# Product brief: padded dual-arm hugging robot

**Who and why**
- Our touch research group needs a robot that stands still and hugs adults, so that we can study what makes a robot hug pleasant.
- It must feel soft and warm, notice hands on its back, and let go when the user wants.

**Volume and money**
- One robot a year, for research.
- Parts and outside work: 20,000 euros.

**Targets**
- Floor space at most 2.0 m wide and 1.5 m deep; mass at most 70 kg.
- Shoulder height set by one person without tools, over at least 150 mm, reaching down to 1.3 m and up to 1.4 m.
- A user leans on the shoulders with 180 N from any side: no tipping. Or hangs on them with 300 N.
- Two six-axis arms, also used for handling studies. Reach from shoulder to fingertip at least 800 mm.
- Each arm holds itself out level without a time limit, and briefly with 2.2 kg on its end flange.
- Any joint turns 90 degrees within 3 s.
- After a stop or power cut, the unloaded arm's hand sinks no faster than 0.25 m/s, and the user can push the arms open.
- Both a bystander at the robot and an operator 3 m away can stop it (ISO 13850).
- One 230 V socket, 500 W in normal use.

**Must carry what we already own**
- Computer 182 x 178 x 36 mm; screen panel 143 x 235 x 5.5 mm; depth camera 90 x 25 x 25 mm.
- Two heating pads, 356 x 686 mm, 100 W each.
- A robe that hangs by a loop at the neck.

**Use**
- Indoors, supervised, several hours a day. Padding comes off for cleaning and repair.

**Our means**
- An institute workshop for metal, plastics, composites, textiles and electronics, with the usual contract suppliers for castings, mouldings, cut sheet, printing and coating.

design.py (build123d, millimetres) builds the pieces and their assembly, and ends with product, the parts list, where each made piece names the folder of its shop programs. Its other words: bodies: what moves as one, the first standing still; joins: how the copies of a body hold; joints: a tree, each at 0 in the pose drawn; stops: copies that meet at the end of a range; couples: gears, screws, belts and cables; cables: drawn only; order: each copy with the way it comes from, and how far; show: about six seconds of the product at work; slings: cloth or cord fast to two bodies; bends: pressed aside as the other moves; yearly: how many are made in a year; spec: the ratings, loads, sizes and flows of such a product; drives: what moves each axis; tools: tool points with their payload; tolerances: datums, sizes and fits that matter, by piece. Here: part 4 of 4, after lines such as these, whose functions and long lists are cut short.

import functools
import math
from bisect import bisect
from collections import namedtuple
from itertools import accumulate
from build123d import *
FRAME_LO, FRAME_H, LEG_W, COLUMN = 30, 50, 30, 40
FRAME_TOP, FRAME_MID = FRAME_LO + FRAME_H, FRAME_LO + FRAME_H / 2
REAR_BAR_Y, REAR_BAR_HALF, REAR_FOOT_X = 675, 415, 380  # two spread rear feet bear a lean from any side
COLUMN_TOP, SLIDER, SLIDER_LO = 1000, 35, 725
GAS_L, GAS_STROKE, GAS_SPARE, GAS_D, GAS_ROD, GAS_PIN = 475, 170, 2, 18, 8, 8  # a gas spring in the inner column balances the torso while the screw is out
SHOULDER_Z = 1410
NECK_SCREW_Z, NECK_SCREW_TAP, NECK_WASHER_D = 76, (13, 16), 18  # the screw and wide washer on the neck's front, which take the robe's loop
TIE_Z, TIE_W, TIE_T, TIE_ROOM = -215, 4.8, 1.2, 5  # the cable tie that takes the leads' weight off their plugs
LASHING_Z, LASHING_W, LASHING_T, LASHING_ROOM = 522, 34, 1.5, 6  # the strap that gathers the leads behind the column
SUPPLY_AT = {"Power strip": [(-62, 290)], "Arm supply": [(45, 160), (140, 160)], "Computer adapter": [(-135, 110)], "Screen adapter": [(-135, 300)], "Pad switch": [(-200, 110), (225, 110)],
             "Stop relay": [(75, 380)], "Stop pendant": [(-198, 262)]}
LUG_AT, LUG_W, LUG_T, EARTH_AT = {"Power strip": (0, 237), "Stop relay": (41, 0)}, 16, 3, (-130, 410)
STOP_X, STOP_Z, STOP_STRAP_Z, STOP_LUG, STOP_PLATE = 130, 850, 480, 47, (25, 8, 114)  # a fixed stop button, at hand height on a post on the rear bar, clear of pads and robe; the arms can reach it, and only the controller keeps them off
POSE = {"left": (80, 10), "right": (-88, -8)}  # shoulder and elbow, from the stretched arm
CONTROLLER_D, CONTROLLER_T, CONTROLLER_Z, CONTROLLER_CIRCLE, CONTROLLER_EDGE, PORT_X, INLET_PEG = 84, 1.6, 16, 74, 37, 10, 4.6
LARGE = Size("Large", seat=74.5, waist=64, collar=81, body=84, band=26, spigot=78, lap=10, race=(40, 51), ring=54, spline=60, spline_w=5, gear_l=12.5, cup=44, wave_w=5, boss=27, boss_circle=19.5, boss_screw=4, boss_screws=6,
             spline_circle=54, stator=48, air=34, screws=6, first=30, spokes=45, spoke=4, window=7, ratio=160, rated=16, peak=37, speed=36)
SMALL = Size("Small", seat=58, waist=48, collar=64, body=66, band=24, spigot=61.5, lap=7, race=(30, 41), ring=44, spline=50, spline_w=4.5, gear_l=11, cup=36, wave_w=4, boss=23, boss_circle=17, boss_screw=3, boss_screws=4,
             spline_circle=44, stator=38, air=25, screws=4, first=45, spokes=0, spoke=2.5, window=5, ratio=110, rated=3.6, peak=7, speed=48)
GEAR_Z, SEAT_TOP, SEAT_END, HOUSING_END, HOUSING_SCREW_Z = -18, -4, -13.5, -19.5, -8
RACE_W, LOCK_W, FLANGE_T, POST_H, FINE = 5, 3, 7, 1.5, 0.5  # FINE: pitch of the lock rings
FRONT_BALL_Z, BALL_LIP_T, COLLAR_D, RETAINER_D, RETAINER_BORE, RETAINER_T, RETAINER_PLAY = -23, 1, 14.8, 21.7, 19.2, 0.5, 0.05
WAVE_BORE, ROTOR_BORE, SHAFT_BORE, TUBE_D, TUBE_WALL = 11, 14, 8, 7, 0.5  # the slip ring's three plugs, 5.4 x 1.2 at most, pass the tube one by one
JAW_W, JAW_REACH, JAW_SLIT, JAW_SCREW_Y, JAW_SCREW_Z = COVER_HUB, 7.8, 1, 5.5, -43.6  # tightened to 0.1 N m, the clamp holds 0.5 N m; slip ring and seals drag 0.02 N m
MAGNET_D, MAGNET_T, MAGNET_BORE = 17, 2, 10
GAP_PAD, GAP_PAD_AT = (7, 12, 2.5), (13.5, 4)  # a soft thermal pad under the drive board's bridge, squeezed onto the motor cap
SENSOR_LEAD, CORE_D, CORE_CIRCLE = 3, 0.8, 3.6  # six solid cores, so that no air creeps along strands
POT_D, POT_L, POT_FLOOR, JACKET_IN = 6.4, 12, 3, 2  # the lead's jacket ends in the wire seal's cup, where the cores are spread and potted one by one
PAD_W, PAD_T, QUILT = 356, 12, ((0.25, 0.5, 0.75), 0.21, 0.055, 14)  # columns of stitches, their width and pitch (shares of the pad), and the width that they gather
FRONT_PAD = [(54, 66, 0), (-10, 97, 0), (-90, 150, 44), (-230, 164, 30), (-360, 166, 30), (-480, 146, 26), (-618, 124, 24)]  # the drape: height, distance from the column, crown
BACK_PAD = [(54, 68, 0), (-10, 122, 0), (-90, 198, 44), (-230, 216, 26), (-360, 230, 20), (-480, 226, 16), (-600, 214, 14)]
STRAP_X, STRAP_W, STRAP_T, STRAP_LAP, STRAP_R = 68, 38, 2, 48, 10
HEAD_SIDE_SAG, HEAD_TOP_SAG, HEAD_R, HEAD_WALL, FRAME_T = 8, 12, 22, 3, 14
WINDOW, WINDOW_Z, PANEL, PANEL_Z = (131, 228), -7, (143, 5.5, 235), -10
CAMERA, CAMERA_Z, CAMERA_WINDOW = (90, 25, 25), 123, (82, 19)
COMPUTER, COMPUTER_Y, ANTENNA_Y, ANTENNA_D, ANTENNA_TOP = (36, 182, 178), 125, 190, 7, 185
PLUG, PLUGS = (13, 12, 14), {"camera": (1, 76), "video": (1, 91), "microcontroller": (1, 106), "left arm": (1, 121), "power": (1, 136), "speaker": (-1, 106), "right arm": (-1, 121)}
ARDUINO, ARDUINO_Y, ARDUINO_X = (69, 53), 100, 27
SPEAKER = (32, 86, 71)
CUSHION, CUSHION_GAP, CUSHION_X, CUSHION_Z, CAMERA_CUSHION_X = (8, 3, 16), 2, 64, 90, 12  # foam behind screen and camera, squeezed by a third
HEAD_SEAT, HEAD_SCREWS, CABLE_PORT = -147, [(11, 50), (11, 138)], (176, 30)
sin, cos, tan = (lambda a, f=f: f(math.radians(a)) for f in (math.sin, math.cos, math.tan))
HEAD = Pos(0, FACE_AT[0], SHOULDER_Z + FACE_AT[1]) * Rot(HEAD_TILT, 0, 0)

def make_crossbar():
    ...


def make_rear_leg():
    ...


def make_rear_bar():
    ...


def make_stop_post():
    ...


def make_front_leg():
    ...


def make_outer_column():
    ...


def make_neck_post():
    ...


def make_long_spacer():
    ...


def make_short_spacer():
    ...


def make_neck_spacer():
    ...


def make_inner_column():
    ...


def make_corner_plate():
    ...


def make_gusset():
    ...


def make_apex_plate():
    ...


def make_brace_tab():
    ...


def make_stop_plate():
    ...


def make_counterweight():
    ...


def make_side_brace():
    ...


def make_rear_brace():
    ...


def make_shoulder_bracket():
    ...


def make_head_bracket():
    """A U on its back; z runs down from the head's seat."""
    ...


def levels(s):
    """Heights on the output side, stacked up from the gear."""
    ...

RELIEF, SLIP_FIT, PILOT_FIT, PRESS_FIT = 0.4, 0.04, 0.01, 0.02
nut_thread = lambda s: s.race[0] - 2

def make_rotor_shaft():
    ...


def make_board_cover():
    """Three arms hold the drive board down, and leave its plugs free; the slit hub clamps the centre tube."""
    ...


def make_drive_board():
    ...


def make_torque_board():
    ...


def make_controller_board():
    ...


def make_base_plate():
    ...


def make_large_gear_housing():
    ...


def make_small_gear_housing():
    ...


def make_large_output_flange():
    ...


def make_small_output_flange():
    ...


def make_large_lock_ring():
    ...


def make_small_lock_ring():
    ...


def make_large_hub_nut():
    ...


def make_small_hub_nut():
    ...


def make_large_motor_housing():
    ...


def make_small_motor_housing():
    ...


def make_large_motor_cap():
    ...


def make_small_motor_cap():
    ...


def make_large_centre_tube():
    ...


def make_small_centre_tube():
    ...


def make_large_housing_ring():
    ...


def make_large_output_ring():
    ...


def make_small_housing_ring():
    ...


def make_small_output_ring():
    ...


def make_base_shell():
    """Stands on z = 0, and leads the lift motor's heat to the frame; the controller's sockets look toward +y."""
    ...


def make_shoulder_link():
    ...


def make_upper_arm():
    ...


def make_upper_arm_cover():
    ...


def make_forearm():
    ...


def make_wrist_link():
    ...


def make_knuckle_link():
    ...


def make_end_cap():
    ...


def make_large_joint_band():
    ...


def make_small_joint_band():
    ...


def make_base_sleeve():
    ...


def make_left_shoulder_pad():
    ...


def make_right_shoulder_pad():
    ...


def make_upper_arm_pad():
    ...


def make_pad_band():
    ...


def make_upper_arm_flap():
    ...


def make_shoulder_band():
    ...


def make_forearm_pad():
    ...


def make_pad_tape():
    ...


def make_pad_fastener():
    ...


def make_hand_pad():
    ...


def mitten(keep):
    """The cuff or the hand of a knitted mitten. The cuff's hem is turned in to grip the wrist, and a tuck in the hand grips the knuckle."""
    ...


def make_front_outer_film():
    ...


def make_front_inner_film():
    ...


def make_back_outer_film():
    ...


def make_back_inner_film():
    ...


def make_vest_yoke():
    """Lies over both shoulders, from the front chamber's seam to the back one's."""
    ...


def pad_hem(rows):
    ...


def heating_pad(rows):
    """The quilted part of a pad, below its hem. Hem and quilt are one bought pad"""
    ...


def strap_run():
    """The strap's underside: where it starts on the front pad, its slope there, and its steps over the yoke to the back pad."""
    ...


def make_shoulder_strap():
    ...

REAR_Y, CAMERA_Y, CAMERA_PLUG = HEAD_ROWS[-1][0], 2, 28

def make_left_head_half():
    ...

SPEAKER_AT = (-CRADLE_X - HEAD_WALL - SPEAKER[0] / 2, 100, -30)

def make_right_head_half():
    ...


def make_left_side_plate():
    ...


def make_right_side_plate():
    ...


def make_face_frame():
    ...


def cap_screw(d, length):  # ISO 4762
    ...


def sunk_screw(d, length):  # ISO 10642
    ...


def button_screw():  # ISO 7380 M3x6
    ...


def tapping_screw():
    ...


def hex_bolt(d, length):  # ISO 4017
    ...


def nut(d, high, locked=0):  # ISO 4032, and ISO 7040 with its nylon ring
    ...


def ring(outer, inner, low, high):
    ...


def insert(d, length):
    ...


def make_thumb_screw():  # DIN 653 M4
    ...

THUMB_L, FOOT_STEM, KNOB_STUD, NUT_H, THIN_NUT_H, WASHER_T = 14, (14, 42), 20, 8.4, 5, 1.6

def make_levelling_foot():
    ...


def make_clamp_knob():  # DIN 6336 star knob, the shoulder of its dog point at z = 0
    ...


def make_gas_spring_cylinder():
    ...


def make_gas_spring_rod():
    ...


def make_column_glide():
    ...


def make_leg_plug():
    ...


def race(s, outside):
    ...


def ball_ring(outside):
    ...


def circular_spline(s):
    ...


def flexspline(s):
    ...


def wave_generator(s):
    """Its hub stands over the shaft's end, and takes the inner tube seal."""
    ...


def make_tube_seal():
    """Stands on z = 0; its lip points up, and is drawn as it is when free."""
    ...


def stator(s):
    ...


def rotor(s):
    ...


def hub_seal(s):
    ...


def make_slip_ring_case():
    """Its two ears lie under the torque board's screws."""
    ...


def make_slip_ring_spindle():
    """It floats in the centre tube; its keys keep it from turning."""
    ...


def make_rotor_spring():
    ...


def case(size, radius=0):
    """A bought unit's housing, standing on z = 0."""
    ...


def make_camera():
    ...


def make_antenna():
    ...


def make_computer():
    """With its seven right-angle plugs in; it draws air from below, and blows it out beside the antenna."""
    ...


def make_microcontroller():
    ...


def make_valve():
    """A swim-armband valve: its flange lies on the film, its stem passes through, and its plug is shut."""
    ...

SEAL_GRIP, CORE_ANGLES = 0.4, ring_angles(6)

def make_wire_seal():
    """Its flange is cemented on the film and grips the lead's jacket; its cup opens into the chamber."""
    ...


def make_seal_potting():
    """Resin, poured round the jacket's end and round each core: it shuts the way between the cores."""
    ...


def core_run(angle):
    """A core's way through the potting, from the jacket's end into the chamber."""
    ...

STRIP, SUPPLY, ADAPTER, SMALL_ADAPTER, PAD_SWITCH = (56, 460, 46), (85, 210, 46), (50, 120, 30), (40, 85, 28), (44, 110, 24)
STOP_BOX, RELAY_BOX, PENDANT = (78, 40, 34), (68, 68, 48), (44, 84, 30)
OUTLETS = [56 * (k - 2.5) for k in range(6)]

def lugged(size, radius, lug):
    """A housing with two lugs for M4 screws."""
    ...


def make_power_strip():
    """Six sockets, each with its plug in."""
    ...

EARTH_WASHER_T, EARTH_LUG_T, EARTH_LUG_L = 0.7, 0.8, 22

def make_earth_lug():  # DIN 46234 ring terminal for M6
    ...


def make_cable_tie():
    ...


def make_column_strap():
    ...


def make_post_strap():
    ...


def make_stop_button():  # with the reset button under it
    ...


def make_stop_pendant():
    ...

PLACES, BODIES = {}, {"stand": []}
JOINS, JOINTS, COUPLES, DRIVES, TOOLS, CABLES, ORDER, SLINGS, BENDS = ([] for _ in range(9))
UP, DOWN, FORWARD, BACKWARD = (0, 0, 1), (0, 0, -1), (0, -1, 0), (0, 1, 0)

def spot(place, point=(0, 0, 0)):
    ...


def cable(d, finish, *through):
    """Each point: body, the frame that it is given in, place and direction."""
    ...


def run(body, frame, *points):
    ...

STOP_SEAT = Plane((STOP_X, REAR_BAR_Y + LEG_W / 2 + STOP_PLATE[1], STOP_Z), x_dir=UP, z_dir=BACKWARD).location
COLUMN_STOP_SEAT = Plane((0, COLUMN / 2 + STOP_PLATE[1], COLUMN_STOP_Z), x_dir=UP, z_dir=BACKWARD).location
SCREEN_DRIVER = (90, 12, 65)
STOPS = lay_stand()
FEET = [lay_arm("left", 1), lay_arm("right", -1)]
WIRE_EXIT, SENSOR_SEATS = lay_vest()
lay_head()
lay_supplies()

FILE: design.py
# Supply, all from the power strip (230 V, 16 A, switch and fuse), whose earth is bonded to the frame by a stud of its own:
#   24 V 9.2 A, one supply for each arm -> a make contact of the stop relay -> the arm's controller board (latching inlet, two 5 A contacts a pole; 8 A fuse; three 5 A blocking diodes) -> 20-way flat cable -> each drive board in turn, by slip ring and torque board
#       with all six motors at peak torque and full speed an arm takes 3 x 44 W + 3 x 16 W + 5 W for its boards, which is 7.7 A; 5.8 A of it pass the first slip ring
#       flat cable: 1 A a way; 4 ways 24 V, 4 ways 0 V, RS-485 A and B, and then the same mirrored, so that it mates rightly either way round
#       slip ring: 2 A a way; 4 ways 24 V, 4 ways 0 V, 2 ways RS-485; they run as two bundles
#   stop relay: both channels run through the stop buttons on column and post and the hand-held one; after a stop it stays open until a reset button is pressed
#   each controller board: a brake chopper, which from 27 V on burns in its resistors what a lowered or pushed arm gives back
#       when the inlet goes dead, by a stop or a mains failure, the controller shuts the chopper and drains the rail, so that no motor can keep it alive
#   each drive board: a 2.5 A three-phase bridge for its motor (three leads on 3 A contacts, 2 A at peak), the winding's thermistor (two leads), the sensor of the rotor's ring, 3.3 V from a step-down converter; no holding brakes
#       whenever the bridge is off (rail under 20 V, a fault, a reset, no supply), three transistors short the phases through 2.7 ohm each; a capacitor holds them on, and the turning motor recharges it
#       so a stop from full speed draws 1.9 A, within the motor's peak, and the stretched arm (14.6 N m) then sinks at 11 degrees a second at most, 0.16 m/s at the hand
#   each torque board: two shear gauges (three leads each, one on a 3-way plug and one on a 4-way, so that they can't be swapped), fed with opposite polarity so that torque adds and side force cancels, and the sensor of the output's ring
#       a bridge converter reads 7.8 mV/V each way; 37 N m give 0.7 mV/V, and two gauges that are each 1% out of balance 5 mV/V, which is tared
#   19.5 V 3.3 A -> computer -> USB 5 V for camera, microcontroller and speaker, and USB data to both controller boards, each with a TVS array at its socket
#   12 V 2 A -> screen driver -> panel;  3.3 V from the microcontroller -> barometer and microphone in the back chamber, by one lead of six cores, potted where they pass the film
#   230 V 0.45 A -> pad switch -> each heating pad, with its own thermostat and thermal fuse
def lay_cables():
    world, chest, RIGHT, LEFT = Location(), Pos(0, 0, SHOULDER_Z), (1, 0, 0), (-1, 0, 0)
    low = lambda *points: run("stand", world, *points)
    high = lambda *points: run("torso", chest, *points)
    head = lambda *points: run("torso", HEAD, *points)
    strip_x, strip_y = SUPPLY_AT["Power strip"][0]
    tray, plugs, over = FRAME_LO + 14, FRAME_LO + STRIP[2] + 22, FRAME_TOP + 50
    cable(7, "white rubber", *low(((strip_x, strip_y + STRIP[1] / 2, tray + 16), BACKWARD), ((strip_x + 15, strip_y + STRIP[1] / 2 + 30, over - 25), UP), ((strip_x - 50, 590, over + 10), (-1, 0.7, 0)), ((-180, REAR_BAR_Y, FRAME_TOP + 14), (-0.4, 1, -0.5)), ((-240, 860, 3.5), BACKWARD)))
    lug_x, lug_y = EARTH_AT[0], EARTH_AT[1] + EARTH_LUG_L
    cable(3, "green and yellow rubber", *low(((strip_x - STRIP[0] / 2, lug_y + 34, tray), LEFT), ((lug_x + 12, lug_y + 28, tray - 6), (-1, -0.8, -0.3)), ((lug_x, lug_y, FRAME_LO + 3), FORWARD)))  # protective earth
    loads = [("Pad switch", 0, PAD_SWITCH, "white"), ("Computer adapter", 0, ADAPTER, "black"), ("Pad switch", 1, PAD_SWITCH, "white"), ("Arm supply", 0, SUPPLY, "black"), ("Arm supply", 1, SUPPLY, "black"), ("Screen adapter", 0, SMALL_ADAPTER, "black")]
    for k, (outlet, (piece, which, size, colour)) in enumerate(zip(OUTLETS, loads)):
        x, y = SUPPLY_AT[piece][which]
        end, top = y + size[1] / 2, over + 8 * k
        cable(5, colour + " rubber", *low(((strip_x, strip_y + outlet, plugs), UP), (((strip_x + x) / 2, (strip_y + outlet + end + 30) / 2, top), (x - strip_x, end + 30 - strip_y - outlet, 0)), ((x, end + 24, tray + 26), DOWN), ((x, end, tray), FORWARD)))

    def tied(hand, y):
        """Through the cable tie, beside the inner column."""
        return high(*(((hand * (SLIDER + TIE_ROOM) / 2, y, TIE_Z + z), UP) for z in (-10, 10)))

    def strapped(x):
        """Past the rear brace, and through the column's strap."""
        return low(((x + math.copysign(14, x), 28, 470), UP), *(((x, (COLUMN + LASHING_ROOM) / 2, LASHING_Z + z), UP) for z in (0, LASHING_W)))

    def up_column(x, y, strap, lane):
        """Along the column, with a loop of slack for its travel."""
        return [*low(((x, y, 260), UP)), *strapped(strap), *low(((x * 1.6, y + 70, 720), UP)), *high(((x, lane, -440), UP), ((x, lane, -290), UP)), *tied(math.copysign(1, x), lane)]

    def over_bracket(x, r, lane):
        """Round the shoulder bracket between the two sleeves, and in through the head's port."""
        return [*high(*(((x, r * sin(a), r * cos(a)), (0, -cos(a), sin(a))) for a in (150, 120, 90)), ((x, r - 6, 50), UP), ((lane, r + 10, 115), (0, 0.3, 1))), *head(((lane, CABLE_PORT[0] + r - 55, -140), UP), ((lane, CABLE_PORT[0] + r - 55, -124), UP))]

    def socket(lead):
        """Up beside the computer, and sideways into its plug."""
        (hand, y), level = PLUGS[lead], COMPUTER[2] / 2 + PLUG[2] - 4
        return ((hand * 38, y, level - 16), UP), ((hand * 24, y, level), (-hand, 0, 0)), ((hand * (PLUG[0] + 1), y, level), (-hand, 0, 0))

    def from_front(piece, which, size):
        x, y = SUPPLY_AT[piece][which]
        return low(((x, y - size[1] / 2, tray), FORWARD), ((x, y - size[1] / 2 - 18, tray + 22), UP))

    stop_x, stop_y = SUPPLY_AT["Stop relay"][0]
    for k, (foot, hand) in enumerate(zip(FEET, (1, -1))):
        port = lambda x: spot(foot, (x, CONTROLLER_EDGE + 1, CONTROLLER_Z + 7))
        x = SUPPLY_AT["Arm supply"][k][0]
        cable(5, "black rubber", *from_front("Arm supply", k, SUPPLY), *low(((x - 10, 150, 105), BACKWARD), ((stop_x + 10 + 14 * k, stop_y - 66, tray + 20), (0, 1, -0.8)), ((stop_x + 10 + 14 * k, stop_y - RELAY_BOX[1] / 2, tray + 6), BACKWARD)))
        inlet, usb = port(-PORT_X), port(PORT_X)
        cable(5, "black rubber", *low(((stop_x - 10 - 14 * k, stop_y - RELAY_BOX[1] / 2, tray + 6), FORWARD), ((30 - 14 * k, 280, 95), (-0.3, -1, 0.6)), ((hand * 24, 90, 170), (0, -1, 1))), *up_column(hand * 30, 26, 14.5 if hand > 0 else -4, -10),
              *run("torso", world, ((*inlet[:2], SHOULDER_Z - 90), UP), (inlet, UP)))
        cable(4, "black rubber", *run("torso", world, (usb, DOWN), ((*usb[:2], SHOULDER_Z - 80), DOWN)), *high(((hand * 26, 22, -104), (-hand * 0.3, 1, 0)), ((hand * 10, 31, -76), (-hand * 0.6, -0.2, 1))), *over_bracket(hand * 2.6, 52.4, hand * 3),
              *head(((hand * 30, 180, -104), (hand, 0, 0.6)), ((hand * 38, 178, -80), UP), ((hand * 38, 164, 20), (0, -0.4, 1)), *socket("left arm" if hand > 0 else "right arm")))
    relay_back, (pendant_x, pendant_y) = stop_y + RELAY_BOX[1] / 2, SUPPLY_AT["Stop pendant"][0]
    cable(5, "grey rubber", *low(((stop_x + 20, relay_back, tray + 6), BACKWARD), ((95, 510, FRAME_TOP + 10), BACKWARD), ((85, REAR_BAR_Y, FRAME_TOP + 10), BACKWARD), ((95, REAR_BAR_Y + 37, FRAME_TOP + 55), UP),
                                 *(((STOP_X, REAR_BAR_Y + (LEG_W + LASHING_ROOM) / 2, STOP_STRAP_Z + z), UP) for z in (0, LASHING_W))),
          *run("stand", STOP_SEAT, ((-STOP_BOX[0] / 2 - 14, 0, 18), RIGHT), ((-STOP_BOX[0] / 2, 0, 18), RIGHT)))  # both stop channels and the reset, to the post
    cable(5, "grey rubber", *low(((stop_x - RELAY_BOX[0] / 2, stop_y - 20, tray + 14), LEFT), ((18, stop_y - 50, 95), (0, -0.8, 1)), ((22, 130, 215), (0, -1, 0.8)), ((22, 36, 330), UP)), *strapped(8.5),
          *run("stand", COLUMN_STOP_SEAT, ((-STOP_BOX[0] / 2 - 14, 0, 18), RIGHT), ((-STOP_BOX[0] / 2, 0, 18), RIGHT)))  # and the same to the column
    coil = [((-400 - 105 * sin(a), 530 - 105 * cos(a), 2.5 + a / 72), (-cos(a), sin(a), 0)) for a in range(0, 1440, 90)]
    cable(5, "grey rubber", *low(((stop_x, relay_back, tray + 6), BACKWARD), ((20, relay_back + 45, 105), (-1, 0.2, 0.5)), ((-120, 455, 118), LEFT), ((-260, 430, 88), (-1, -0.2, -0.6)), *coil,
                                 ((-290, 440, 70), (0.2, -1, 0.6)), ((-232, 362, 104), (0.7, -1, -0.1)), ((pendant_x, pendant_y + 60, tray + 22), (0.1, -0.6, -1)), ((pendant_x, pendant_y + PENDANT[1] / 2, tray), FORWARD)))  # the pendant's lead, coiled on the floor
    for hand, piece, size, ends in ((1, "Computer adapter", ADAPTER, (((44, 190, -95), UP), *socket("power"))),
                                    (-1, "Screen adapter", SMALL_ADAPTER, (((-52, 176, -92), UP), ((-54, 150, 30), FORWARD), ((-54, 50, 24), FORWARD), ((-36, HEAD_WALL + PANEL[1] + SCREEN_DRIVER[1], -10), FORWARD)))):
        cable(4, "black rubber", *from_front(piece, 0, size), *low(((-70 + 20 * hand, 50 - 40 * min(hand, 0), 170), (0.6, -0.2, 1))), *up_column(-42 + 4 * hand, 20, -12 + 2.5 * hand, 3 + 2.5 * hand), *high(((-24, 16 + 3 * hand, -165), (0.1, 0.6, 1)), ((hand * 4 - 6, 29, -130), (0.5, 0, 1)), ((hand * 2.6, 28, -90), UP)), *over_bracket(hand * 2.6, 57.2, hand * 8), *head(*ends))
    for k, (rows, way) in enumerate(((FRONT_PAD, -1), (BACK_PAD, 1))):
        z, y, crown = rows[-1]
        x = SUPPLY_AT["Pad switch"][k][0]
        cable(4, "white rubber", *from_front("Pad switch", k, PAD_SWITCH), *low(((x * 0.8, 60 * way - 30, 220), UP)), *high(((way * 140, way * (y - 20), z - 250), UP), ((way * 150, way * (y - crown * 0.7 + PAD_T / 2), z), UP)))
    cable(SENSOR_LEAD, "grey rubber", *run("torso", WIRE_EXIT, ((0, 0, -JACKET_IN), UP), ((0, 0, POT_FLOOR + 3), UP)), *high(((-50, 14, -350), UP)), *tied(-1, 10.5), *high(((-12, 22, -150), (0.6, 0.1, 1)), ((0, 23, -80), UP)),
          *over_bracket(0, 54.8, 0), *head(((46, 164, -100), (0.5, -0.4, 1)), ((48, 130, -50), (0, -0.5, 1)), ((ARDUINO_X + 10, ARDUINO_Y + 12, -24), LEFT)))
    ends = [(0, x) for x in (-4.5, -1.5, 1.5, 4.5)] + [(1, x) for x in (-1.5, 1.5)]  # 3.3 V, 0 V, clock and data to the barometer; signal and its return to the microphone
    for a, colour, (sensor, x) in zip(CORE_ANGLES, ("red", "black", "yellow", "green", "white", "blue"), ends):
        start, end = core_run(a)
        cable(CORE_D, colour + " rubber", *run("torso", WIRE_EXIT, *((at, end - start) for at in (start, end, end + (end - start)))), *run("torso", SENSOR_SEATS[sensor], ((x, -40, 12), (0, 1, -0.3)), ((x, -10, 2), BACKWARD)))
    cable(CORE_D, "red rubber", *run("torso", SENSOR_SEATS[0], ((9, 0, 2), RIGHT)), *run("torso", SENSOR_SEATS[1], ((-7, 0, 2), RIGHT)))  # 3.3 V, on to the microphone
    screen_back = HEAD_WALL + PANEL[1] + SCREEN_DRIVER[1]
    cable(4, "black rubber", *head(((34, screen_back, -40), BACKWARD), ((42, 36, -22), UP), ((42, 44, 36), (0, 0.6, 1)), *socket("video")))  # video
    _, y, level = plug = socket("camera")[-1][0]
    cable(3, "black rubber", *head((plug, RIGHT), ((CAMERA_PLUG + 4, y - 14, level + 8), (0, -1, 0.6)), ((CAMERA_PLUG, CAMERA_Y + CAMERA[1] + 12, CAMERA_Z), FORWARD), ((CAMERA_PLUG, CAMERA_Y + CAMERA[1], CAMERA_Z), FORWARD)))
    cable(3, "black rubber", *head(((ARDUINO_X + 7, ARDUINO_Y - 40, 11), FORWARD), ((34, 47, 24), UP), ((34, 80, 48), (0, 1, 0.4)), *socket("microcontroller")))
    cable(3, "black rubber", *head(((SPEAKER_AT[0], SPEAKER_AT[1] - SPEAKER[1] / 2, -36), FORWARD), ((-37, 44, -22), UP), ((-35, 80, 44), (0, 1, 0.7)), *socket("speaker")))
    cable(0.3, "white plastic", *head(((0, screen_back - 6, 5), UP), ((0, screen_back - 7, 20), UP), ((0, HEAD_WALL + PANEL[1], 30), FORWARD)))
    for x, drop in ((STRAP_X, 110), (-STRAP_X, 45)):  # the straps' tie cords
        _, y, z = strap_run()[0]
        cable(2.5, "black fabric", *high(((x, y - 3, z + 3), (0, -0.5, -1)), ((x + 14, y - 4 - drop * 0.22, z - drop / 2), (0.4, -0.4, -1)), ((x + 46, y - 3 - drop * 0.36, z - drop), (0.5, -0.3, -1))))
        cable(7, "black fabric", *high(*(((x + 46 + 0.5 * s, y - 5 - drop * 0.36 - 0.3 * s, z - drop - s), (0.5, -0.3, -1)) for s in (-3, 4))))  # its knot


lay_cables()


def copies(name, shape):
    return [place * shape for place in PLACES[name]]


if __name__ == "__main__":
    assembly = Compound(children=[
        *copies("Crossbar", make_crossbar()),  # Crossbar
        *copies("Rear leg", make_rear_leg()),  # Rear leg
        *copies("Rear bar", make_rear_bar()),  # Rear bar
        *copies("Front leg", make_front_leg()),  # Front leg
        *copies("Stop post", make_stop_post()),  # Stop post
        *copies("Outer column", make_outer_column()),  # Outer column
        *copies("Inner column", make_inner_column()),  # Inner column
        *copies("Neck post", make_neck_post()),  # Neck post
        *copies("Corner plate", make_corner_plate()),  # Corner plate
        *copies("Gusset", make_gusset()),  # Gusset
        *copies("Apex plate", make_apex_plate()),  # Apex plate
        *copies("Brace tab", make_brace_tab()),  # Brace tab
        *copies("Stop plate", make_stop_plate()),  # Stop plate
        *copies("Side brace", make_side_brace()),  # Side brace
        *copies("Rear brace", make_rear_brace()),  # Rear brace
        *copies("Shoulder bracket", make_shoulder_bracket()),  # Shoulder bracket
        *copies("Head bracket", make_head_bracket()),  # Head bracket
        *copies("Long spacer", make_long_spacer()),  # Long spacer
        *copies("Short spacer", make_short_spacer()),  # Short spacer
        *copies("Neck spacer", make_neck_spacer()),  # Neck spacer
        *copies("Counterweight", make_counterweight()),  # Counterweight
        *copies("Base plate", make_base_plate()),  # Base plate
        *copies("Large gear housing", make_large_gear_housing()),  # Large gear housing
        *copies("Small gear housing", make_small_gear_housing()),  # Small gear housing
        *copies("Large motor housing", make_large_motor_housing()),  # Large motor housing
        *copies("Small motor housing", make_small_motor_housing()),  # Small motor housing
        *copies("Large motor cap", make_large_motor_cap()),  # Large motor cap
        *copies("Small motor cap", make_small_motor_cap()),  # Small motor cap
        *copies("Large output flange", make_large_output_flange()),  # Large output flange
        *copies("Small output flange", make_small_output_flange()),  # Small output flange
        *copies("Large lock ring", make_large_lock_ring()),  # Large lock ring
        *copies("Small lock ring", make_small_lock_ring()),  # Small lock ring
        *copies("Large hub nut", make_large_hub_nut()),  # Large hub nut
        *copies("Small hub nut", make_small_hub_nut()),  # Small hub nut
        *copies("Rotor shaft", make_rotor_shaft()),  # Rotor shaft
        *copies("Large centre tube", make_large_centre_tube()),  # Large centre tube
        *copies("Small centre tube", make_small_centre_tube()),  # Small centre tube
        *copies("Drive board", make_drive_board()),  # Drive board
        *copies("Torque board", make_torque_board()),  # Torque board
        *copies("Controller board", make_controller_board()),  # Controller board
        *copies("Base shell", make_base_shell()),  # Base shell
        *copies("Shoulder link", make_shoulder_link()),  # Shoulder link
        *copies("Upper arm", make_upper_arm()),  # Upper arm
        *copies("Upper arm cover", make_upper_arm_cover()),  # Upper arm cover
        *copies("Forearm", make_forearm()),  # Forearm
        *copies("Wrist link", make_wrist_link()),  # Wrist link
        *copies("Knuckle link", make_knuckle_link()),  # Knuckle link
        *copies("End cap", make_end_cap()),  # End cap
        *copies("Large housing ring", make_large_housing_ring()),  # Large housing ring
        *copies("Large output ring", make_large_output_ring()),  # Large output ring
        *copies("Small housing ring", make_small_housing_ring()),  # Small housing ring
        *copies("Small output ring", make_small_output_ring()),  # Small output ring
        *copies("Board cover", make_board_cover()),  # Board cover
        *copies("Large joint band", make_large_joint_band()),  # Large joint band
        *copies("Small joint band", make_small_joint_band()),  # Small joint band
        *copies("Base sleeve", make_base_sleeve()),  # Base sleeve
        *copies("Left shoulder pad", make_left_shoulder_pad()),  # Left shoulder pad
        *copies("Right shoulder pad", make_right_shoulder_pad()),  # Right shoulder pad
        *copies("Upper arm pad", make_upper_arm_pad()),  # Upper arm pad
        *copies("Upper arm flap", make_upper_arm_flap()),  # Upper arm flap
        *copies("Forearm pad", make_forearm_pad()),  # Forearm pad
        *copies("Hand pad", make_hand_pad()),  # Hand pad
        *copies("Pad band", make_pad_band()),  # Pad band
        *copies("Shoulder band", make_shoulder_band()),  # Shoulder band
        *copies("Pad tape", make_pad_tape()),  # Pad tape
        *copies("Pad fastener", make_pad_fastener()),  # Pad fastener
        *copies("Shoulder strap", make_shoulder_strap()),  # Shoulder strap
        *copies("Front outer film", make_front_outer_film()),  # Front outer film
        *copies("Front inner film", make_front_inner_film()),  # Front inner film
        *copies("Back outer film", make_back_outer_film()),  # Back outer film
        *copies("Back inner film", make_back_inner_film()),  # Back inner film
        *copies("Vest yoke", make_vest_yoke()),  # Vest yoke
        *copies("Left head half", make_left_head_half()),  # Left head half
        *copies("Right head half", make_right_head_half()),  # Right head half
        *copies("Left side plate", make_left_side_plate()),  # Left side plate
        *copies("Right side plate", make_right_side_plate()),  # Right side plate
        *copies("Face frame", make_face_frame()),  # Face frame
        *copies("Frame bolt", hex_bolt(8, 60)),  # Frame bolt
        *copies("Corner bolt", hex_bolt(8, 70)),  # Corner bolt
        *copies("Column bolt", hex_bolt(8, 55)),  # Column bolt
        *copies("Apex bolt", hex_bolt(8, 65)),  # Apex bolt
        *copies("Foot nut", nut(10, THIN_NUT_H)),  # Foot nut
        *copies("Earth stud", hex_bolt(6, 10)),  # Earth stud
        *copies("Lug screw", cap_screw(4, 10)),  # Lug screw
        *copies("Frame washer", ring(16, 8.4, 0, WASHER_T)),  # Frame washer
        *copies("Frame nut", nut(8, 6.8, 9.2)),  # Frame nut
        *copies("Weld nut", nut(10, NUT_H)),  # Weld nut
        *copies("Neck bolt", hex_bolt(6, 55)),  # Neck bolt
        *copies("Neck nut", nut(6, 5.2, 7)),  # Neck nut
        *copies("Neck screw", cap_screw(6, 12)),  # Neck screw
        *copies("Neck washer", ring(NECK_WASHER_D, 6.4, 0, WASHER_T)),  # Neck washer
        *copies("Mount screw", cap_screw(6, 14)),  # Mount screw
        *copies("Controller screw", cap_screw(3, 8)),  # Controller screw
        *copies("Base screw", sunk_screw(4, 10)),  # Base screw
        *copies("Link screw", sunk_screw(3, 8)),  # Link screw
        *copies("Cover screw", button_screw()),  # Cover screw
        *copies("Large flexspline screw", cap_screw(4, 8)),  # Large flexspline screw
        *copies("Small flexspline screw", cap_screw(3, 6)),  # Small flexspline screw
        *copies("Through screw", sunk_screw(3, 30)),  # Through screw
        *copies("Board screw", sunk_screw(2, 10)),  # Board screw
        *copies("Tube clamp screw", cap_screw(2, JAW_W)),  # Tube clamp screw
        *copies("Torque board screw", cap_screw(2, 6)),  # Torque board screw
        *copies("Lap screw", sunk_screw(3, 8)),  # Lap screw
        *copies("Head screw", cap_screw(5, 10)),  # Head screw
        *copies("Tapping screw", tapping_screw()),  # Tapping screw
        *copies("Face insert", insert(3, 6)),  # Face insert
        *copies("Side insert", insert(4, 6)),  # Side insert
        *copies("Neck insert", insert(5, 8)),  # Neck insert
        *copies("Rotor bearing outer", ball_ring(True)),  # Rotor bearing outer
        *copies("Rotor bearing inner", ball_ring(False)),  # Rotor bearing inner
        *copies("Rotor spring", make_rotor_spring()),  # Rotor spring
        *copies("Bearing retainer", ring(RETAINER_D, RETAINER_BORE, 0, RETAINER_T)),  # Bearing retainer
        *copies("Tube seal", make_tube_seal()),  # Tube seal
        *copies("Large hub seal", hub_seal(LARGE)),  # Large hub seal
        *copies("Small hub seal", hub_seal(SMALL)),  # Small hub seal
        *copies("Face screw", cap_screw(3, 16)),  # Face screw
        *copies("Thumb screw", make_thumb_screw()),  # Thumb screw
        *copies("Levelling foot", make_levelling_foot()),  # Levelling foot
        *copies("Clamp knob", make_clamp_knob()),  # Clamp knob
        *copies("Leg plug", make_leg_plug()),  # Leg plug
        *copies("Gas spring cylinder", make_gas_spring_cylinder()),  # Gas spring cylinder
        *copies("Gas spring rod", make_gas_spring_rod()),  # Gas spring rod
        *copies("Gas spring pin", ring(GAS_PIN, GAS_PIN - 3, 0, SLIDER)),  # Gas spring pin
        *copies("Column glide", make_column_glide()),  # Column glide
        *copies("Large cross-roller outer", race(LARGE, True)),  # Large cross-roller outer
        *copies("Large cross-roller inner", race(LARGE, False)),  # Large cross-roller inner
        *copies("Large circular spline", circular_spline(LARGE)),  # Large circular spline
        *copies("Large flexspline", flexspline(LARGE)),  # Large flexspline
        *copies("Large wave generator", wave_generator(LARGE)),  # Large wave generator
        *copies("Large stator", stator(LARGE)),  # Large stator
        *copies("Large rotor", rotor(LARGE)),  # Large rotor
        *copies("Small cross-roller outer", race(SMALL, True)),  # Small cross-roller outer
        *copies("Small cross-roller inner", race(SMALL, False)),  # Small cross-roller inner
        *copies("Small circular spline", circular_spline(SMALL)),  # Small circular spline
        *copies("Small flexspline", flexspline(SMALL)),  # Small flexspline
        *copies("Small wave generator", wave_generator(SMALL)),  # Small wave generator
        *copies("Small stator", stator(SMALL)),  # Small stator
        *copies("Small rotor", rotor(SMALL)),  # Small rotor
        *copies("Rotor encoder ring", ring(MAGNET_D, MAGNET_BORE, 0, MAGNET_T)),  # Rotor encoder ring
        *copies("Output encoder ring", ring(MAGNET_D, TUBE_D + SLIP_FIT, 0, MAGNET_T)),  # Output encoder ring
        *copies("Slip ring case", make_slip_ring_case()),  # Slip ring case
        *copies("Slip ring spindle", make_slip_ring_spindle()),  # Slip ring spindle
        *copies("Strain gauge", case((3, 2.2, 0.2))),  # Strain gauge
        *copies("Thermal pad", case(GAP_PAD)),  # Thermal pad
        *copies("Mitten cuff", mitten(Keep.BOTTOM)),  # Mitten cuff
        *copies("Mitten hand", mitten(Keep.TOP)),  # Mitten hand
        *copies("Front heating pad", heating_pad(FRONT_PAD)),  # Front heating pad
        *copies("Front pad hem", pad_hem(FRONT_PAD)),  # Front pad hem
        *copies("Back heating pad", heating_pad(BACK_PAD)),  # Back heating pad
        *copies("Back pad hem", pad_hem(BACK_PAD)),  # Back pad hem
        *copies("Valve", make_valve()),  # Valve
        *copies("Wire seal", make_wire_seal()),  # Wire seal
        *copies("Seal potting", make_seal_potting()),  # Seal potting
        *copies("Pressure sensor", case((18, 20, 3), 2)),  # Pressure sensor
        *copies("Microphone", case((14, 20, 7), 2)),  # Microphone
        *copies("Computer", make_computer()),  # Computer
        *copies("Antenna", make_antenna()),  # Antenna
        *copies("Screen", case(PANEL)),  # Screen
        *copies("Screen driver", case(SCREEN_DRIVER)),  # Screen driver
        *copies("Camera", make_camera()),  # Camera
        *copies("Microcontroller", make_microcontroller()),  # Microcontroller
        *copies("Speaker", case(SPEAKER, 6)),  # Speaker
        *copies("Power strip", make_power_strip()),  # Power strip
        *copies("Arm supply", case(SUPPLY, 6)),  # Arm supply
        *copies("Computer adapter", case(ADAPTER, 5)),  # Computer adapter
        *copies("Screen adapter", case(SMALL_ADAPTER, 5)),  # Screen adapter
        *copies("Pad switch", case(PAD_SWITCH, 12)),  # Pad switch
        *copies("Stop button", make_stop_button()),  # Stop button
        *copies("Stop pendant", make_stop_pendant()),  # Stop pendant
        *copies("Stop relay", lugged(RELAY_BOX, 6, LUG_AT["Stop relay"])),  # Stop relay
        *copies("Earth lock washer", ring(11, 6.4, 0, EARTH_WASHER_T)),  # Earth lock washer
        *copies("Earth lug", make_earth_lug()),  # Earth lug
        *copies("Cable tie", make_cable_tie()),  # Cable tie
        *copies("Column strap", make_column_strap()),  # Column strap
        *copies("Post strap", make_post_strap()),  # Post strap
        *copies("Cushion", case(CUSHION)),  # Cushion
    ])


def made(material, finish, names, **words):
    return {name: {"folder": name.lower().replace(" ", "_"), "material": material, "finish": finish, **words} for name in names}


def unit(name, finish, material, grams, **words):
    return {"bought": name, "finish": finish, "material": material, "grams": grams, **words}


def thread(male, d, pitch, start, end):
    return {"male": male, "d": d, "pitch": pitch, "from": [0, 0, start], "to": [0, 0, end]}


STAINLESS, ALLOY, HARD_ALLOY, BLUE = "stainless steel 304", "aluminium 6061-T6", "aluminium 7075-T6", "#1878c8 foam"
PIECES = {
    **made(STAINLESS, "stainless steel", ["Crossbar", "Rear leg", "Rear bar", "Front leg", "Stop post", "Outer column", "Inner column", "Neck post", "Corner plate", "Gusset", "Apex plate", "Brace tab", "Stop plate", "Side brace", "Rear brace", "Shoulder bracket", "Head bracket", "Long spacer", "Short spacer", "Neck spacer", "Large centre tube", "Small centre tube"]),
    **made("mild steel S235", "black paint", ["Counterweight"]),
    **made(ALLOY, "aluminium", ["Base plate", "Large gear housing", "Small gear housing", "Large motor housing", "Small motor housing", "Large motor cap", "Small motor cap", "Board cover"]),
    **made(HARD_ALLOY, "aluminium", ["Large output flange", "Small output flange", "Large lock ring", "Small lock ring", "Large hub nut", "Small hub nut"]),
    **made("stainless steel 303", "stainless steel", ["Rotor shaft"]),
    **made("FR4", "green plastic", ["Drive board", "Torque board", "Controller board"]),
    **made(ALLOY, "black anodised", ["Base shell", "Upper arm", "Upper arm cover", "Large housing ring", "Large output ring", "Small housing ring", "Small output ring"]),
    **made("PA12", "black plastic", ["Shoulder link", "Forearm", "Wrist link", "Knuckle link", "End cap"]),
    **made("PA12", "#a9abad plastic", ["Large joint band", "Small joint band"], flexible=True),
    **made("foam", BLUE, ["Base sleeve", "Left shoulder pad", "Right shoulder pad", "Upper arm pad", "Upper arm flap", "Forearm pad", "Hand pad"]),
    **made("fabric", "black fabric", ["Pad band", "Shoulder band", "Pad tape", "Pad fastener", "Shoulder strap"]),
    **made("fabric", "#b4b6ba plastic", ["Front outer film", "Front inner film", "Back outer film", "Back inner film", "Vest yoke"]),
    **made("PA12", "white plastic", ["Left head half", "Right head half", "Left side plate", "Right side plate", "Face frame"]),
    "Frame bolt": {"bought": "ISO4017 M8x60", "finish": "stainless steel"},
    "Corner bolt": {"bought": "ISO4017 M8x70", "finish": "stainless steel"},
    "Column bolt": {"bought": "ISO4017 M8x55", "finish": "stainless steel"},
    "Apex bolt": {"bought": "ISO4017 M8x65", "finish": "stainless steel"},
    "Foot nut": {"bought": "ISO4035 M10", "finish": "stainless steel"},

    "Earth stud": {"bought": "ISO4017 M6x10", "finish": "stainless steel"},
    "Lug screw": {"bought": "ISO4762 M4x10", "finish": "stainless steel"},
    "Frame washer": {"bought": "ISO7089 M8", "finish": "stainless steel"},
    "Frame nut": {"bought": "ISO7040 M8", "finish": "stainless steel"},
    "Weld nut": {"bought": "ISO4032 M10", "finish": "stainless steel"},
    "Neck bolt": {"bought": "ISO4017 M6x55", "finish": "stainless steel"},
    "Neck nut": {"bought": "ISO7040 M6", "finish": "stainless steel"},
    "Neck screw": {"bought": "ISO4762 M6x12", "finish": "stainless steel"},
    "Neck washer": unit("wide washer ISO 7093, for M6", "stainless steel", "stainless steel", 2.8),
    "Mount screw": {"bought": "ISO4762 M6x14"},
    "Controller screw": {"bought": "ISO4762 M3x8"},
    "Base screw": {"bought": "ISO10642 M4x10"},
    "Link screw": {"bought": "ISO10642 M3x8"},
    "Cover screw": {"bought": "ISO7380 M3x6"},
    "Large flexspline screw": {"bought": "ISO4762 M4x8"},
    "Small flexspline screw": {"bought": "ISO4762 M3x6"},
    "Through screw": {"bought": "ISO10642 M3x30"},
    "Board screw": {"bought": "ISO10642 M2x10"},
    "Tube clamp screw": {"bought": "ISO4762 M2x10"},
    "Torque board screw": {"bought": "ISO4762 M2x6"},
    "Lap screw": {"bought": "ISO10642 M3x8"},
    "Head screw": {"bought": "ISO4762 M5x10"},
    "Tapping screw": {"bought": "TAPPING 2.9x9.5"},
    "Face insert": {"bought": "INSERT M3x6"},
    "Side insert": {"bought": "INSERT M4x6"},
    "Neck insert": {"bought": "INSERT M5x8"},
    "Rotor bearing outer": {"bought": "BEARING 6801"},
    "Rotor bearing inner": {"bought": "BEARING 6801"},
    "Rotor spring": unit("wave spring washer 20.6 x 18 x 0.3 for bearing 6801, three waves, free height 1.3, 20 N at 0.8", "steel", "spring steel", 0.15, flexible=True),
    "Bearing retainer": unit("spiral retaining ring for a 21 bore, 21.7 x 19.2 x 0.5", "steel", "spring steel", 0.3),
    "Tube seal": unit("radial shaft seal G 7 x 11 x 2, NBR", "black rubber", "rubber NBR", 0.2),
    "Large hub seal": {"bought": "ORING 45x1"},
    "Small hub seal": {"bought": "ORING 35x1"},
    "Face screw": {"bought": "ISO4762 M3x16", "finish": "blackened steel"},
    "Thumb screw": unit("knurled thumb screw DIN 653 M4x14", "blackened steel", "steel", 7, threads=[thread(True, 4, 0.7, 0, -THUMB_L)]),
    "Levelling foot": unit("levelling foot 40 mm, M10 stud", "black plastic", "steel", 45, threads=[thread(True, 10, 1.5, *FOOT_STEM)]),
    "Clamp knob": unit("star knob screw DIN 6336 50 mm, M10x20 with dog point", "black plastic", "steel", 55, threads=[thread(True, 10, 1.5, 0, KNOB_STUD)]),
    "Leg plug": unit("ribbed tube plug 50 x 30", "black plastic", "LDPE", 9),
    "Gas spring cylinder": unit("gas spring 8/18 with eyes, stroke 170, 475 long, 150 N", "black paint", "steel", 150),
    "Gas spring rod": unit("gas spring 8/18 with eyes, stroke 170, 475 long, 150 N", "chrome", "steel", 110),
    "Gas spring pin": unit("spring pin ISO 8752 8 x 35", "stainless steel", "stainless spring steel 301", 8),
    "Column glide": unit("self-adhesive nylon glide tape 18 x 270 x 0.35", "white plastic", "PA6", 2),
    "Large cross-roller outer": unit("cross-roller bearing RAU4005, 40 x 51 x 5", "steel", "bearing steel 100Cr6", 17),
    "Large cross-roller inner": unit("cross-roller bearing RAU4005, 40 x 51 x 5", "steel", "bearing steel 100Cr6", 15),
    "Large circular spline": unit("strain wave reducer set, flat cup, size 17, 160:1", "steel", "steel", 52),
    "Large flexspline": unit("strain wave reducer set, flat cup, size 17, 160:1", "steel", "steel", 18),
    "Large wave generator": unit("strain wave reducer set, flat cup, size 17, 160:1", "steel", "steel", 30),
    "Large stator": unit("frameless brushless motor 24 V, 48 x 12, 3 ohm, with thermistor, 0.16 N m at 1 A, 0.32 N m at 2 A peak", "copper", "steel", 52),
    "Large rotor": unit("frameless brushless motor 24 V, 48 x 12, 3 ohm, with thermistor, 0.16 N m at 1 A, 0.32 N m at 2 A peak", "blackened steel", "steel", 24),
    "Small cross-roller outer": unit("cross-roller bearing RAU3005, 30 x 41 x 5", "steel", "bearing steel 100Cr6", 13),
    "Small cross-roller inner": unit("cross-roller bearing RAU3005, 30 x 41 x 5", "steel", "bearing steel 100Cr6", 11),
    "Small circular spline": unit("strain wave reducer set, flat cup, size 14, 110:1", "steel", "steel", 31),
    "Small flexspline": unit("strain wave reducer set, flat cup, size 14, 110:1", "steel", "steel", 11),
    "Small wave generator": unit("strain wave reducer set, flat cup, size 14, 110:1", "steel", "steel", 18),
    "Small stator": unit("frameless brushless motor 24 V, 38 x 12, 4 ohm, with thermistor, 0.06 N m at 0.8 A, 0.1 N m at 1.3 A peak", "copper", "steel", 34),
    "Small rotor": unit("frameless brushless motor 24 V, 38 x 12, 4 ohm, with thermistor, 0.06 N m at 0.8 A, 0.1 N m at 1.3 A peak", "blackened steel", "steel", 11),
    "Rotor encoder ring": unit("ring magnet 17 x 10 x 2, diametric", "nickel", "NdFeB", 2.2),
    "Output encoder ring": unit("ring magnet 17 x 7 x 2, diametric", "nickel", "NdFeB", 2.8),
    "Slip ring case": unit("flanged capsule slip ring 12.5 x 13, 10 ways of 2 A", "black plastic", "PC", 3),
    "Slip ring spindle": unit("flanged capsule slip ring 12.5 x 13, 10 ways of 2 A", "brass", "brass", 2),
    "Strain gauge": unit("foil strain gauge, shear pattern (two grids at +45 and -45 degrees), half bridge, 1 kilohm, 3.3 V", "#c8862a plastic", "polyimide", 0.003),
    "Thermal pad": unit("self-adhesive soft silicone gap pad 7 x 12 x 2.5, 5 W/m K, insulating", "grey rubber", "silicone", 0.7),
    "Mitten cuff": unit("knitted mitten", "#c9c4ba fabric", "fabric", 25),
    "Mitten hand": unit("knitted mitten", "#c9c4ba fabric", "fabric", 25),
    "Front heating pad": unit("heating pad 356 x 686, 230 V 100 W, double insulated, with thermostat and thermal fuse", "#d3b999 fabric", "fabric", 900),
    "Front pad hem": unit("heating pad 356 x 686, 230 V 100 W, double insulated, with thermostat and thermal fuse", "#d3b999 fabric", "fabric", 15),
    "Back heating pad": unit("heating pad 356 x 686, 230 V 100 W, double insulated, with thermostat and thermal fuse", "#d3b999 fabric", "fabric", 900),
    "Back pad hem": unit("heating pad 356 x 686, 230 V 100 W, double insulated, with thermostat and thermal fuse", "#d3b999 fabric", "fabric", 15),
    "Valve": unit("swim-armband inflation valve with plug", "#e07b30 plastic", "PVC", 1),
    "Wire seal": unit("soft PVC flanged potting sleeve for a 3 mm lead", "grey plastic", "PVC", 1),
    "Seal potting": unit("polyurethane potting resin, 0.4 ml", "black plastic", "polyurethane", 0.4),
    "Pressure sensor": unit("barometric sensor module BME680, 3.3 V", "blue plastic", "FR4", 3),
    "Microphone": unit("electret microphone module MAX4466, 3.3 V", "blue plastic", "FR4", 2),
    "Computer": unit("micro computer 182 x 178 x 36, 19.5 V 65 W, with right-angle plugs", "black plastic", "steel", 1180, threads=[{"male": False, "d": 6, "pitch": 0.7, "from": [0, ANTENNA_Y - COMPUTER_Y, COMPUTER[2] / 2], "to": [0, ANTENNA_Y - COMPUTER_Y, COMPUTER[2] / 2 - 8]}]),
    "Antenna": unit("WLAN rod antenna", "black plastic", "ABS", 10, threads=[thread(True, 6, 0.7, COMPUTER[2] / 2, COMPUTER[2] / 2 - 6)]),
    "Screen": unit("LCD panel 10.1 inch, 1366 x 768, 12 V 4 W", "#9a84f0 plastic", "glass", 190),
    "Screen driver": unit("HDMI to LVDS display driver module, 12 V", "green plastic", "FR4", 45),
    "Camera": unit("colour and depth camera 90 x 25 x 25, USB 5 V", "black plastic", "aluminium", 72),
    "Microcontroller": unit("Arduino Uno module, USB 5 V", "#0a7d8c plastic", "FR4", 25),
    "Speaker": unit("wireless speaker 3 W, USB 5 V", "dark grey plastic", "ABS", 180),
    "Power strip": unit("power strip, six sockets, 230 V 16 A, with switch, fuse and earth terminal, in an insulating case", "#e8843a plastic", "PP", 750),
    "Arm supply": unit("desktop power supply 230 V to 24 V 9.2 A, double insulated", "black plastic", "PC", 1100),
    "Computer adapter": unit("desktop power supply 230 V to 19.5 V 3.3 A, double insulated", "black plastic", "PC", 280),
    "Screen adapter": unit("desktop power supply 230 V to 12 V 2 A, double insulated", "black plastic", "PC", 140),
    "Pad switch": unit("heating pad switch with timer, 230 V 1 A, double insulated", "#e6ddd0 plastic", "ABS", 80),
    "Stop button": unit("latching emergency stop switch in its box, two break contacts, with reset button, 24 V 3 A", "yellow plastic", "PC", 130),
    "Stop pendant": unit("hand-held latching emergency stop switch on a 4 m lead, two break contacts, 24 V 3 A", "yellow plastic", "PC", 160),
    "Stop relay": unit("two-channel safety relay in its box, with manual reset, coil 24 V 2 W, two make contacts 24 V 10 A", "grey plastic", "PC", 240),
    "Earth lock washer": unit("serrated lock washer DIN 6798 A, for M6", "stainless steel", "stainless steel", 0.4),
    "Earth lug": unit("crimp ring terminal DIN 46234, 6-2.5", "tin", "copper", 1.2),
    "Cable tie": unit("cable tie 200 x 4.8", "black plastic", "PA6", 1.2),
    "Column strap": unit("hook-and-loop cable strap, 34 wide", "black fabric", "fabric", 5),
    "Post strap": unit("hook-and-loop cable strap, 34 wide, 200 long", "black fabric", "fabric", 5),
    "Cushion": unit("self-adhesive foam pad 8 x 16 x 3", "black foam", "foam", 0.05),
}
for size in (LARGE, SMALL):  # the fine threads that clamp the cross-roller bearing
    z = levels(size)
    for piece, planned in (("gear housing", thread(False, size.ring, FINE, z.top, z.race_hi + 0.6)), ("lock ring", thread(True, size.ring, FINE, 0, LOCK_W)),
                           ("output flange", thread(True, nut_thread(size), FINE, z.nose, z.race_lo - 0.2)), ("hub nut", thread(False, nut_thread(size), FINE, 0, LOCK_W))):
        PIECES[f"{size.name} {piece}"]["threads"] = [planned]

TOLERANCES = {}
for size in (LARGE, SMALL):  # the strain wave gear's three parts are centred by H7 seats and closely held pilots
    for piece, d, z, band in (("output flange", WAVE_BORE - PILOT_FIT, levels(size).nose - 1, [-0.001, PILOT_FIT]), ("gear housing", size.spline, GEAR_Z, "H7"),
                              ("motor housing", size.spline - PILOT_FIT, GEAR_Z - 1, [-0.009, PILOT_FIT])):
        TOLERANCES[f"{size.name} {piece}"] = {"features": [{"at": [0, 0, z], "d": d, "size": band}]}


def both(**angles):
    return {f"{side} {joint.replace('_', ' ')}": angle for side in POSE for joint, angle in angles.items()}


product = {
    "name": "2.0 hugging robot",
    "yearly": 1,  # a research prototype
    "pieces": PIECES,
    "bodies": BODIES,
    "joins": JOINS,
    "joints": JOINTS,
    "stops": STOPS,
    "couples": COUPLES,
    "drives": DRIVES,
    "tools": TOOLS,
    "slings": SLINGS,
    "bends": BENDS,
    "cables": CABLES,
    "order": ORDER,
    "tolerances": TOLERANCES,
    "show": [
        {"move": both(shoulder=-30), "light": True, "seconds": 0.8},
        {"move": {**both(elbow=-15, forearm_roll=20), "left lift": 70, "right lift": 90}, "seconds": 1.3},
        {"move": both(shoulder=0, elbow=70, wrist=30, forearm_roll=0, end_roll=180), "seconds": 1.4},
        {"move": {"left elbow": 55}, "seconds": 0.3},
        {"move": {"left elbow": 70}, "seconds": 0.3},
        {"move": both(shoulder=-30, elbow=0, wrist=0, end_roll=0), "seconds": 1},
        {"move": both(lift=0), "seconds": 1},
        {"move": both(shoulder=0), "seconds": 0.5},
    ],
    "spec": {"grams": 61000, "volts": 230, "watts": 500, "hot": {"Front heating pad-1": 50, "Back heating pad-1": 50},
             "loads": [{"on": "Shoulder bracket-1", "newtons": newtons, "way": way, "at": [0, 0, SHOULDER_Z]} for newtons, way in ((180, BACKWARD), (180, (0.7, 0.7, 0)), (180, (1, 0, 0)), (300, DOWN))]},  # a user leans on it from any side, or hangs on its shoulders
}
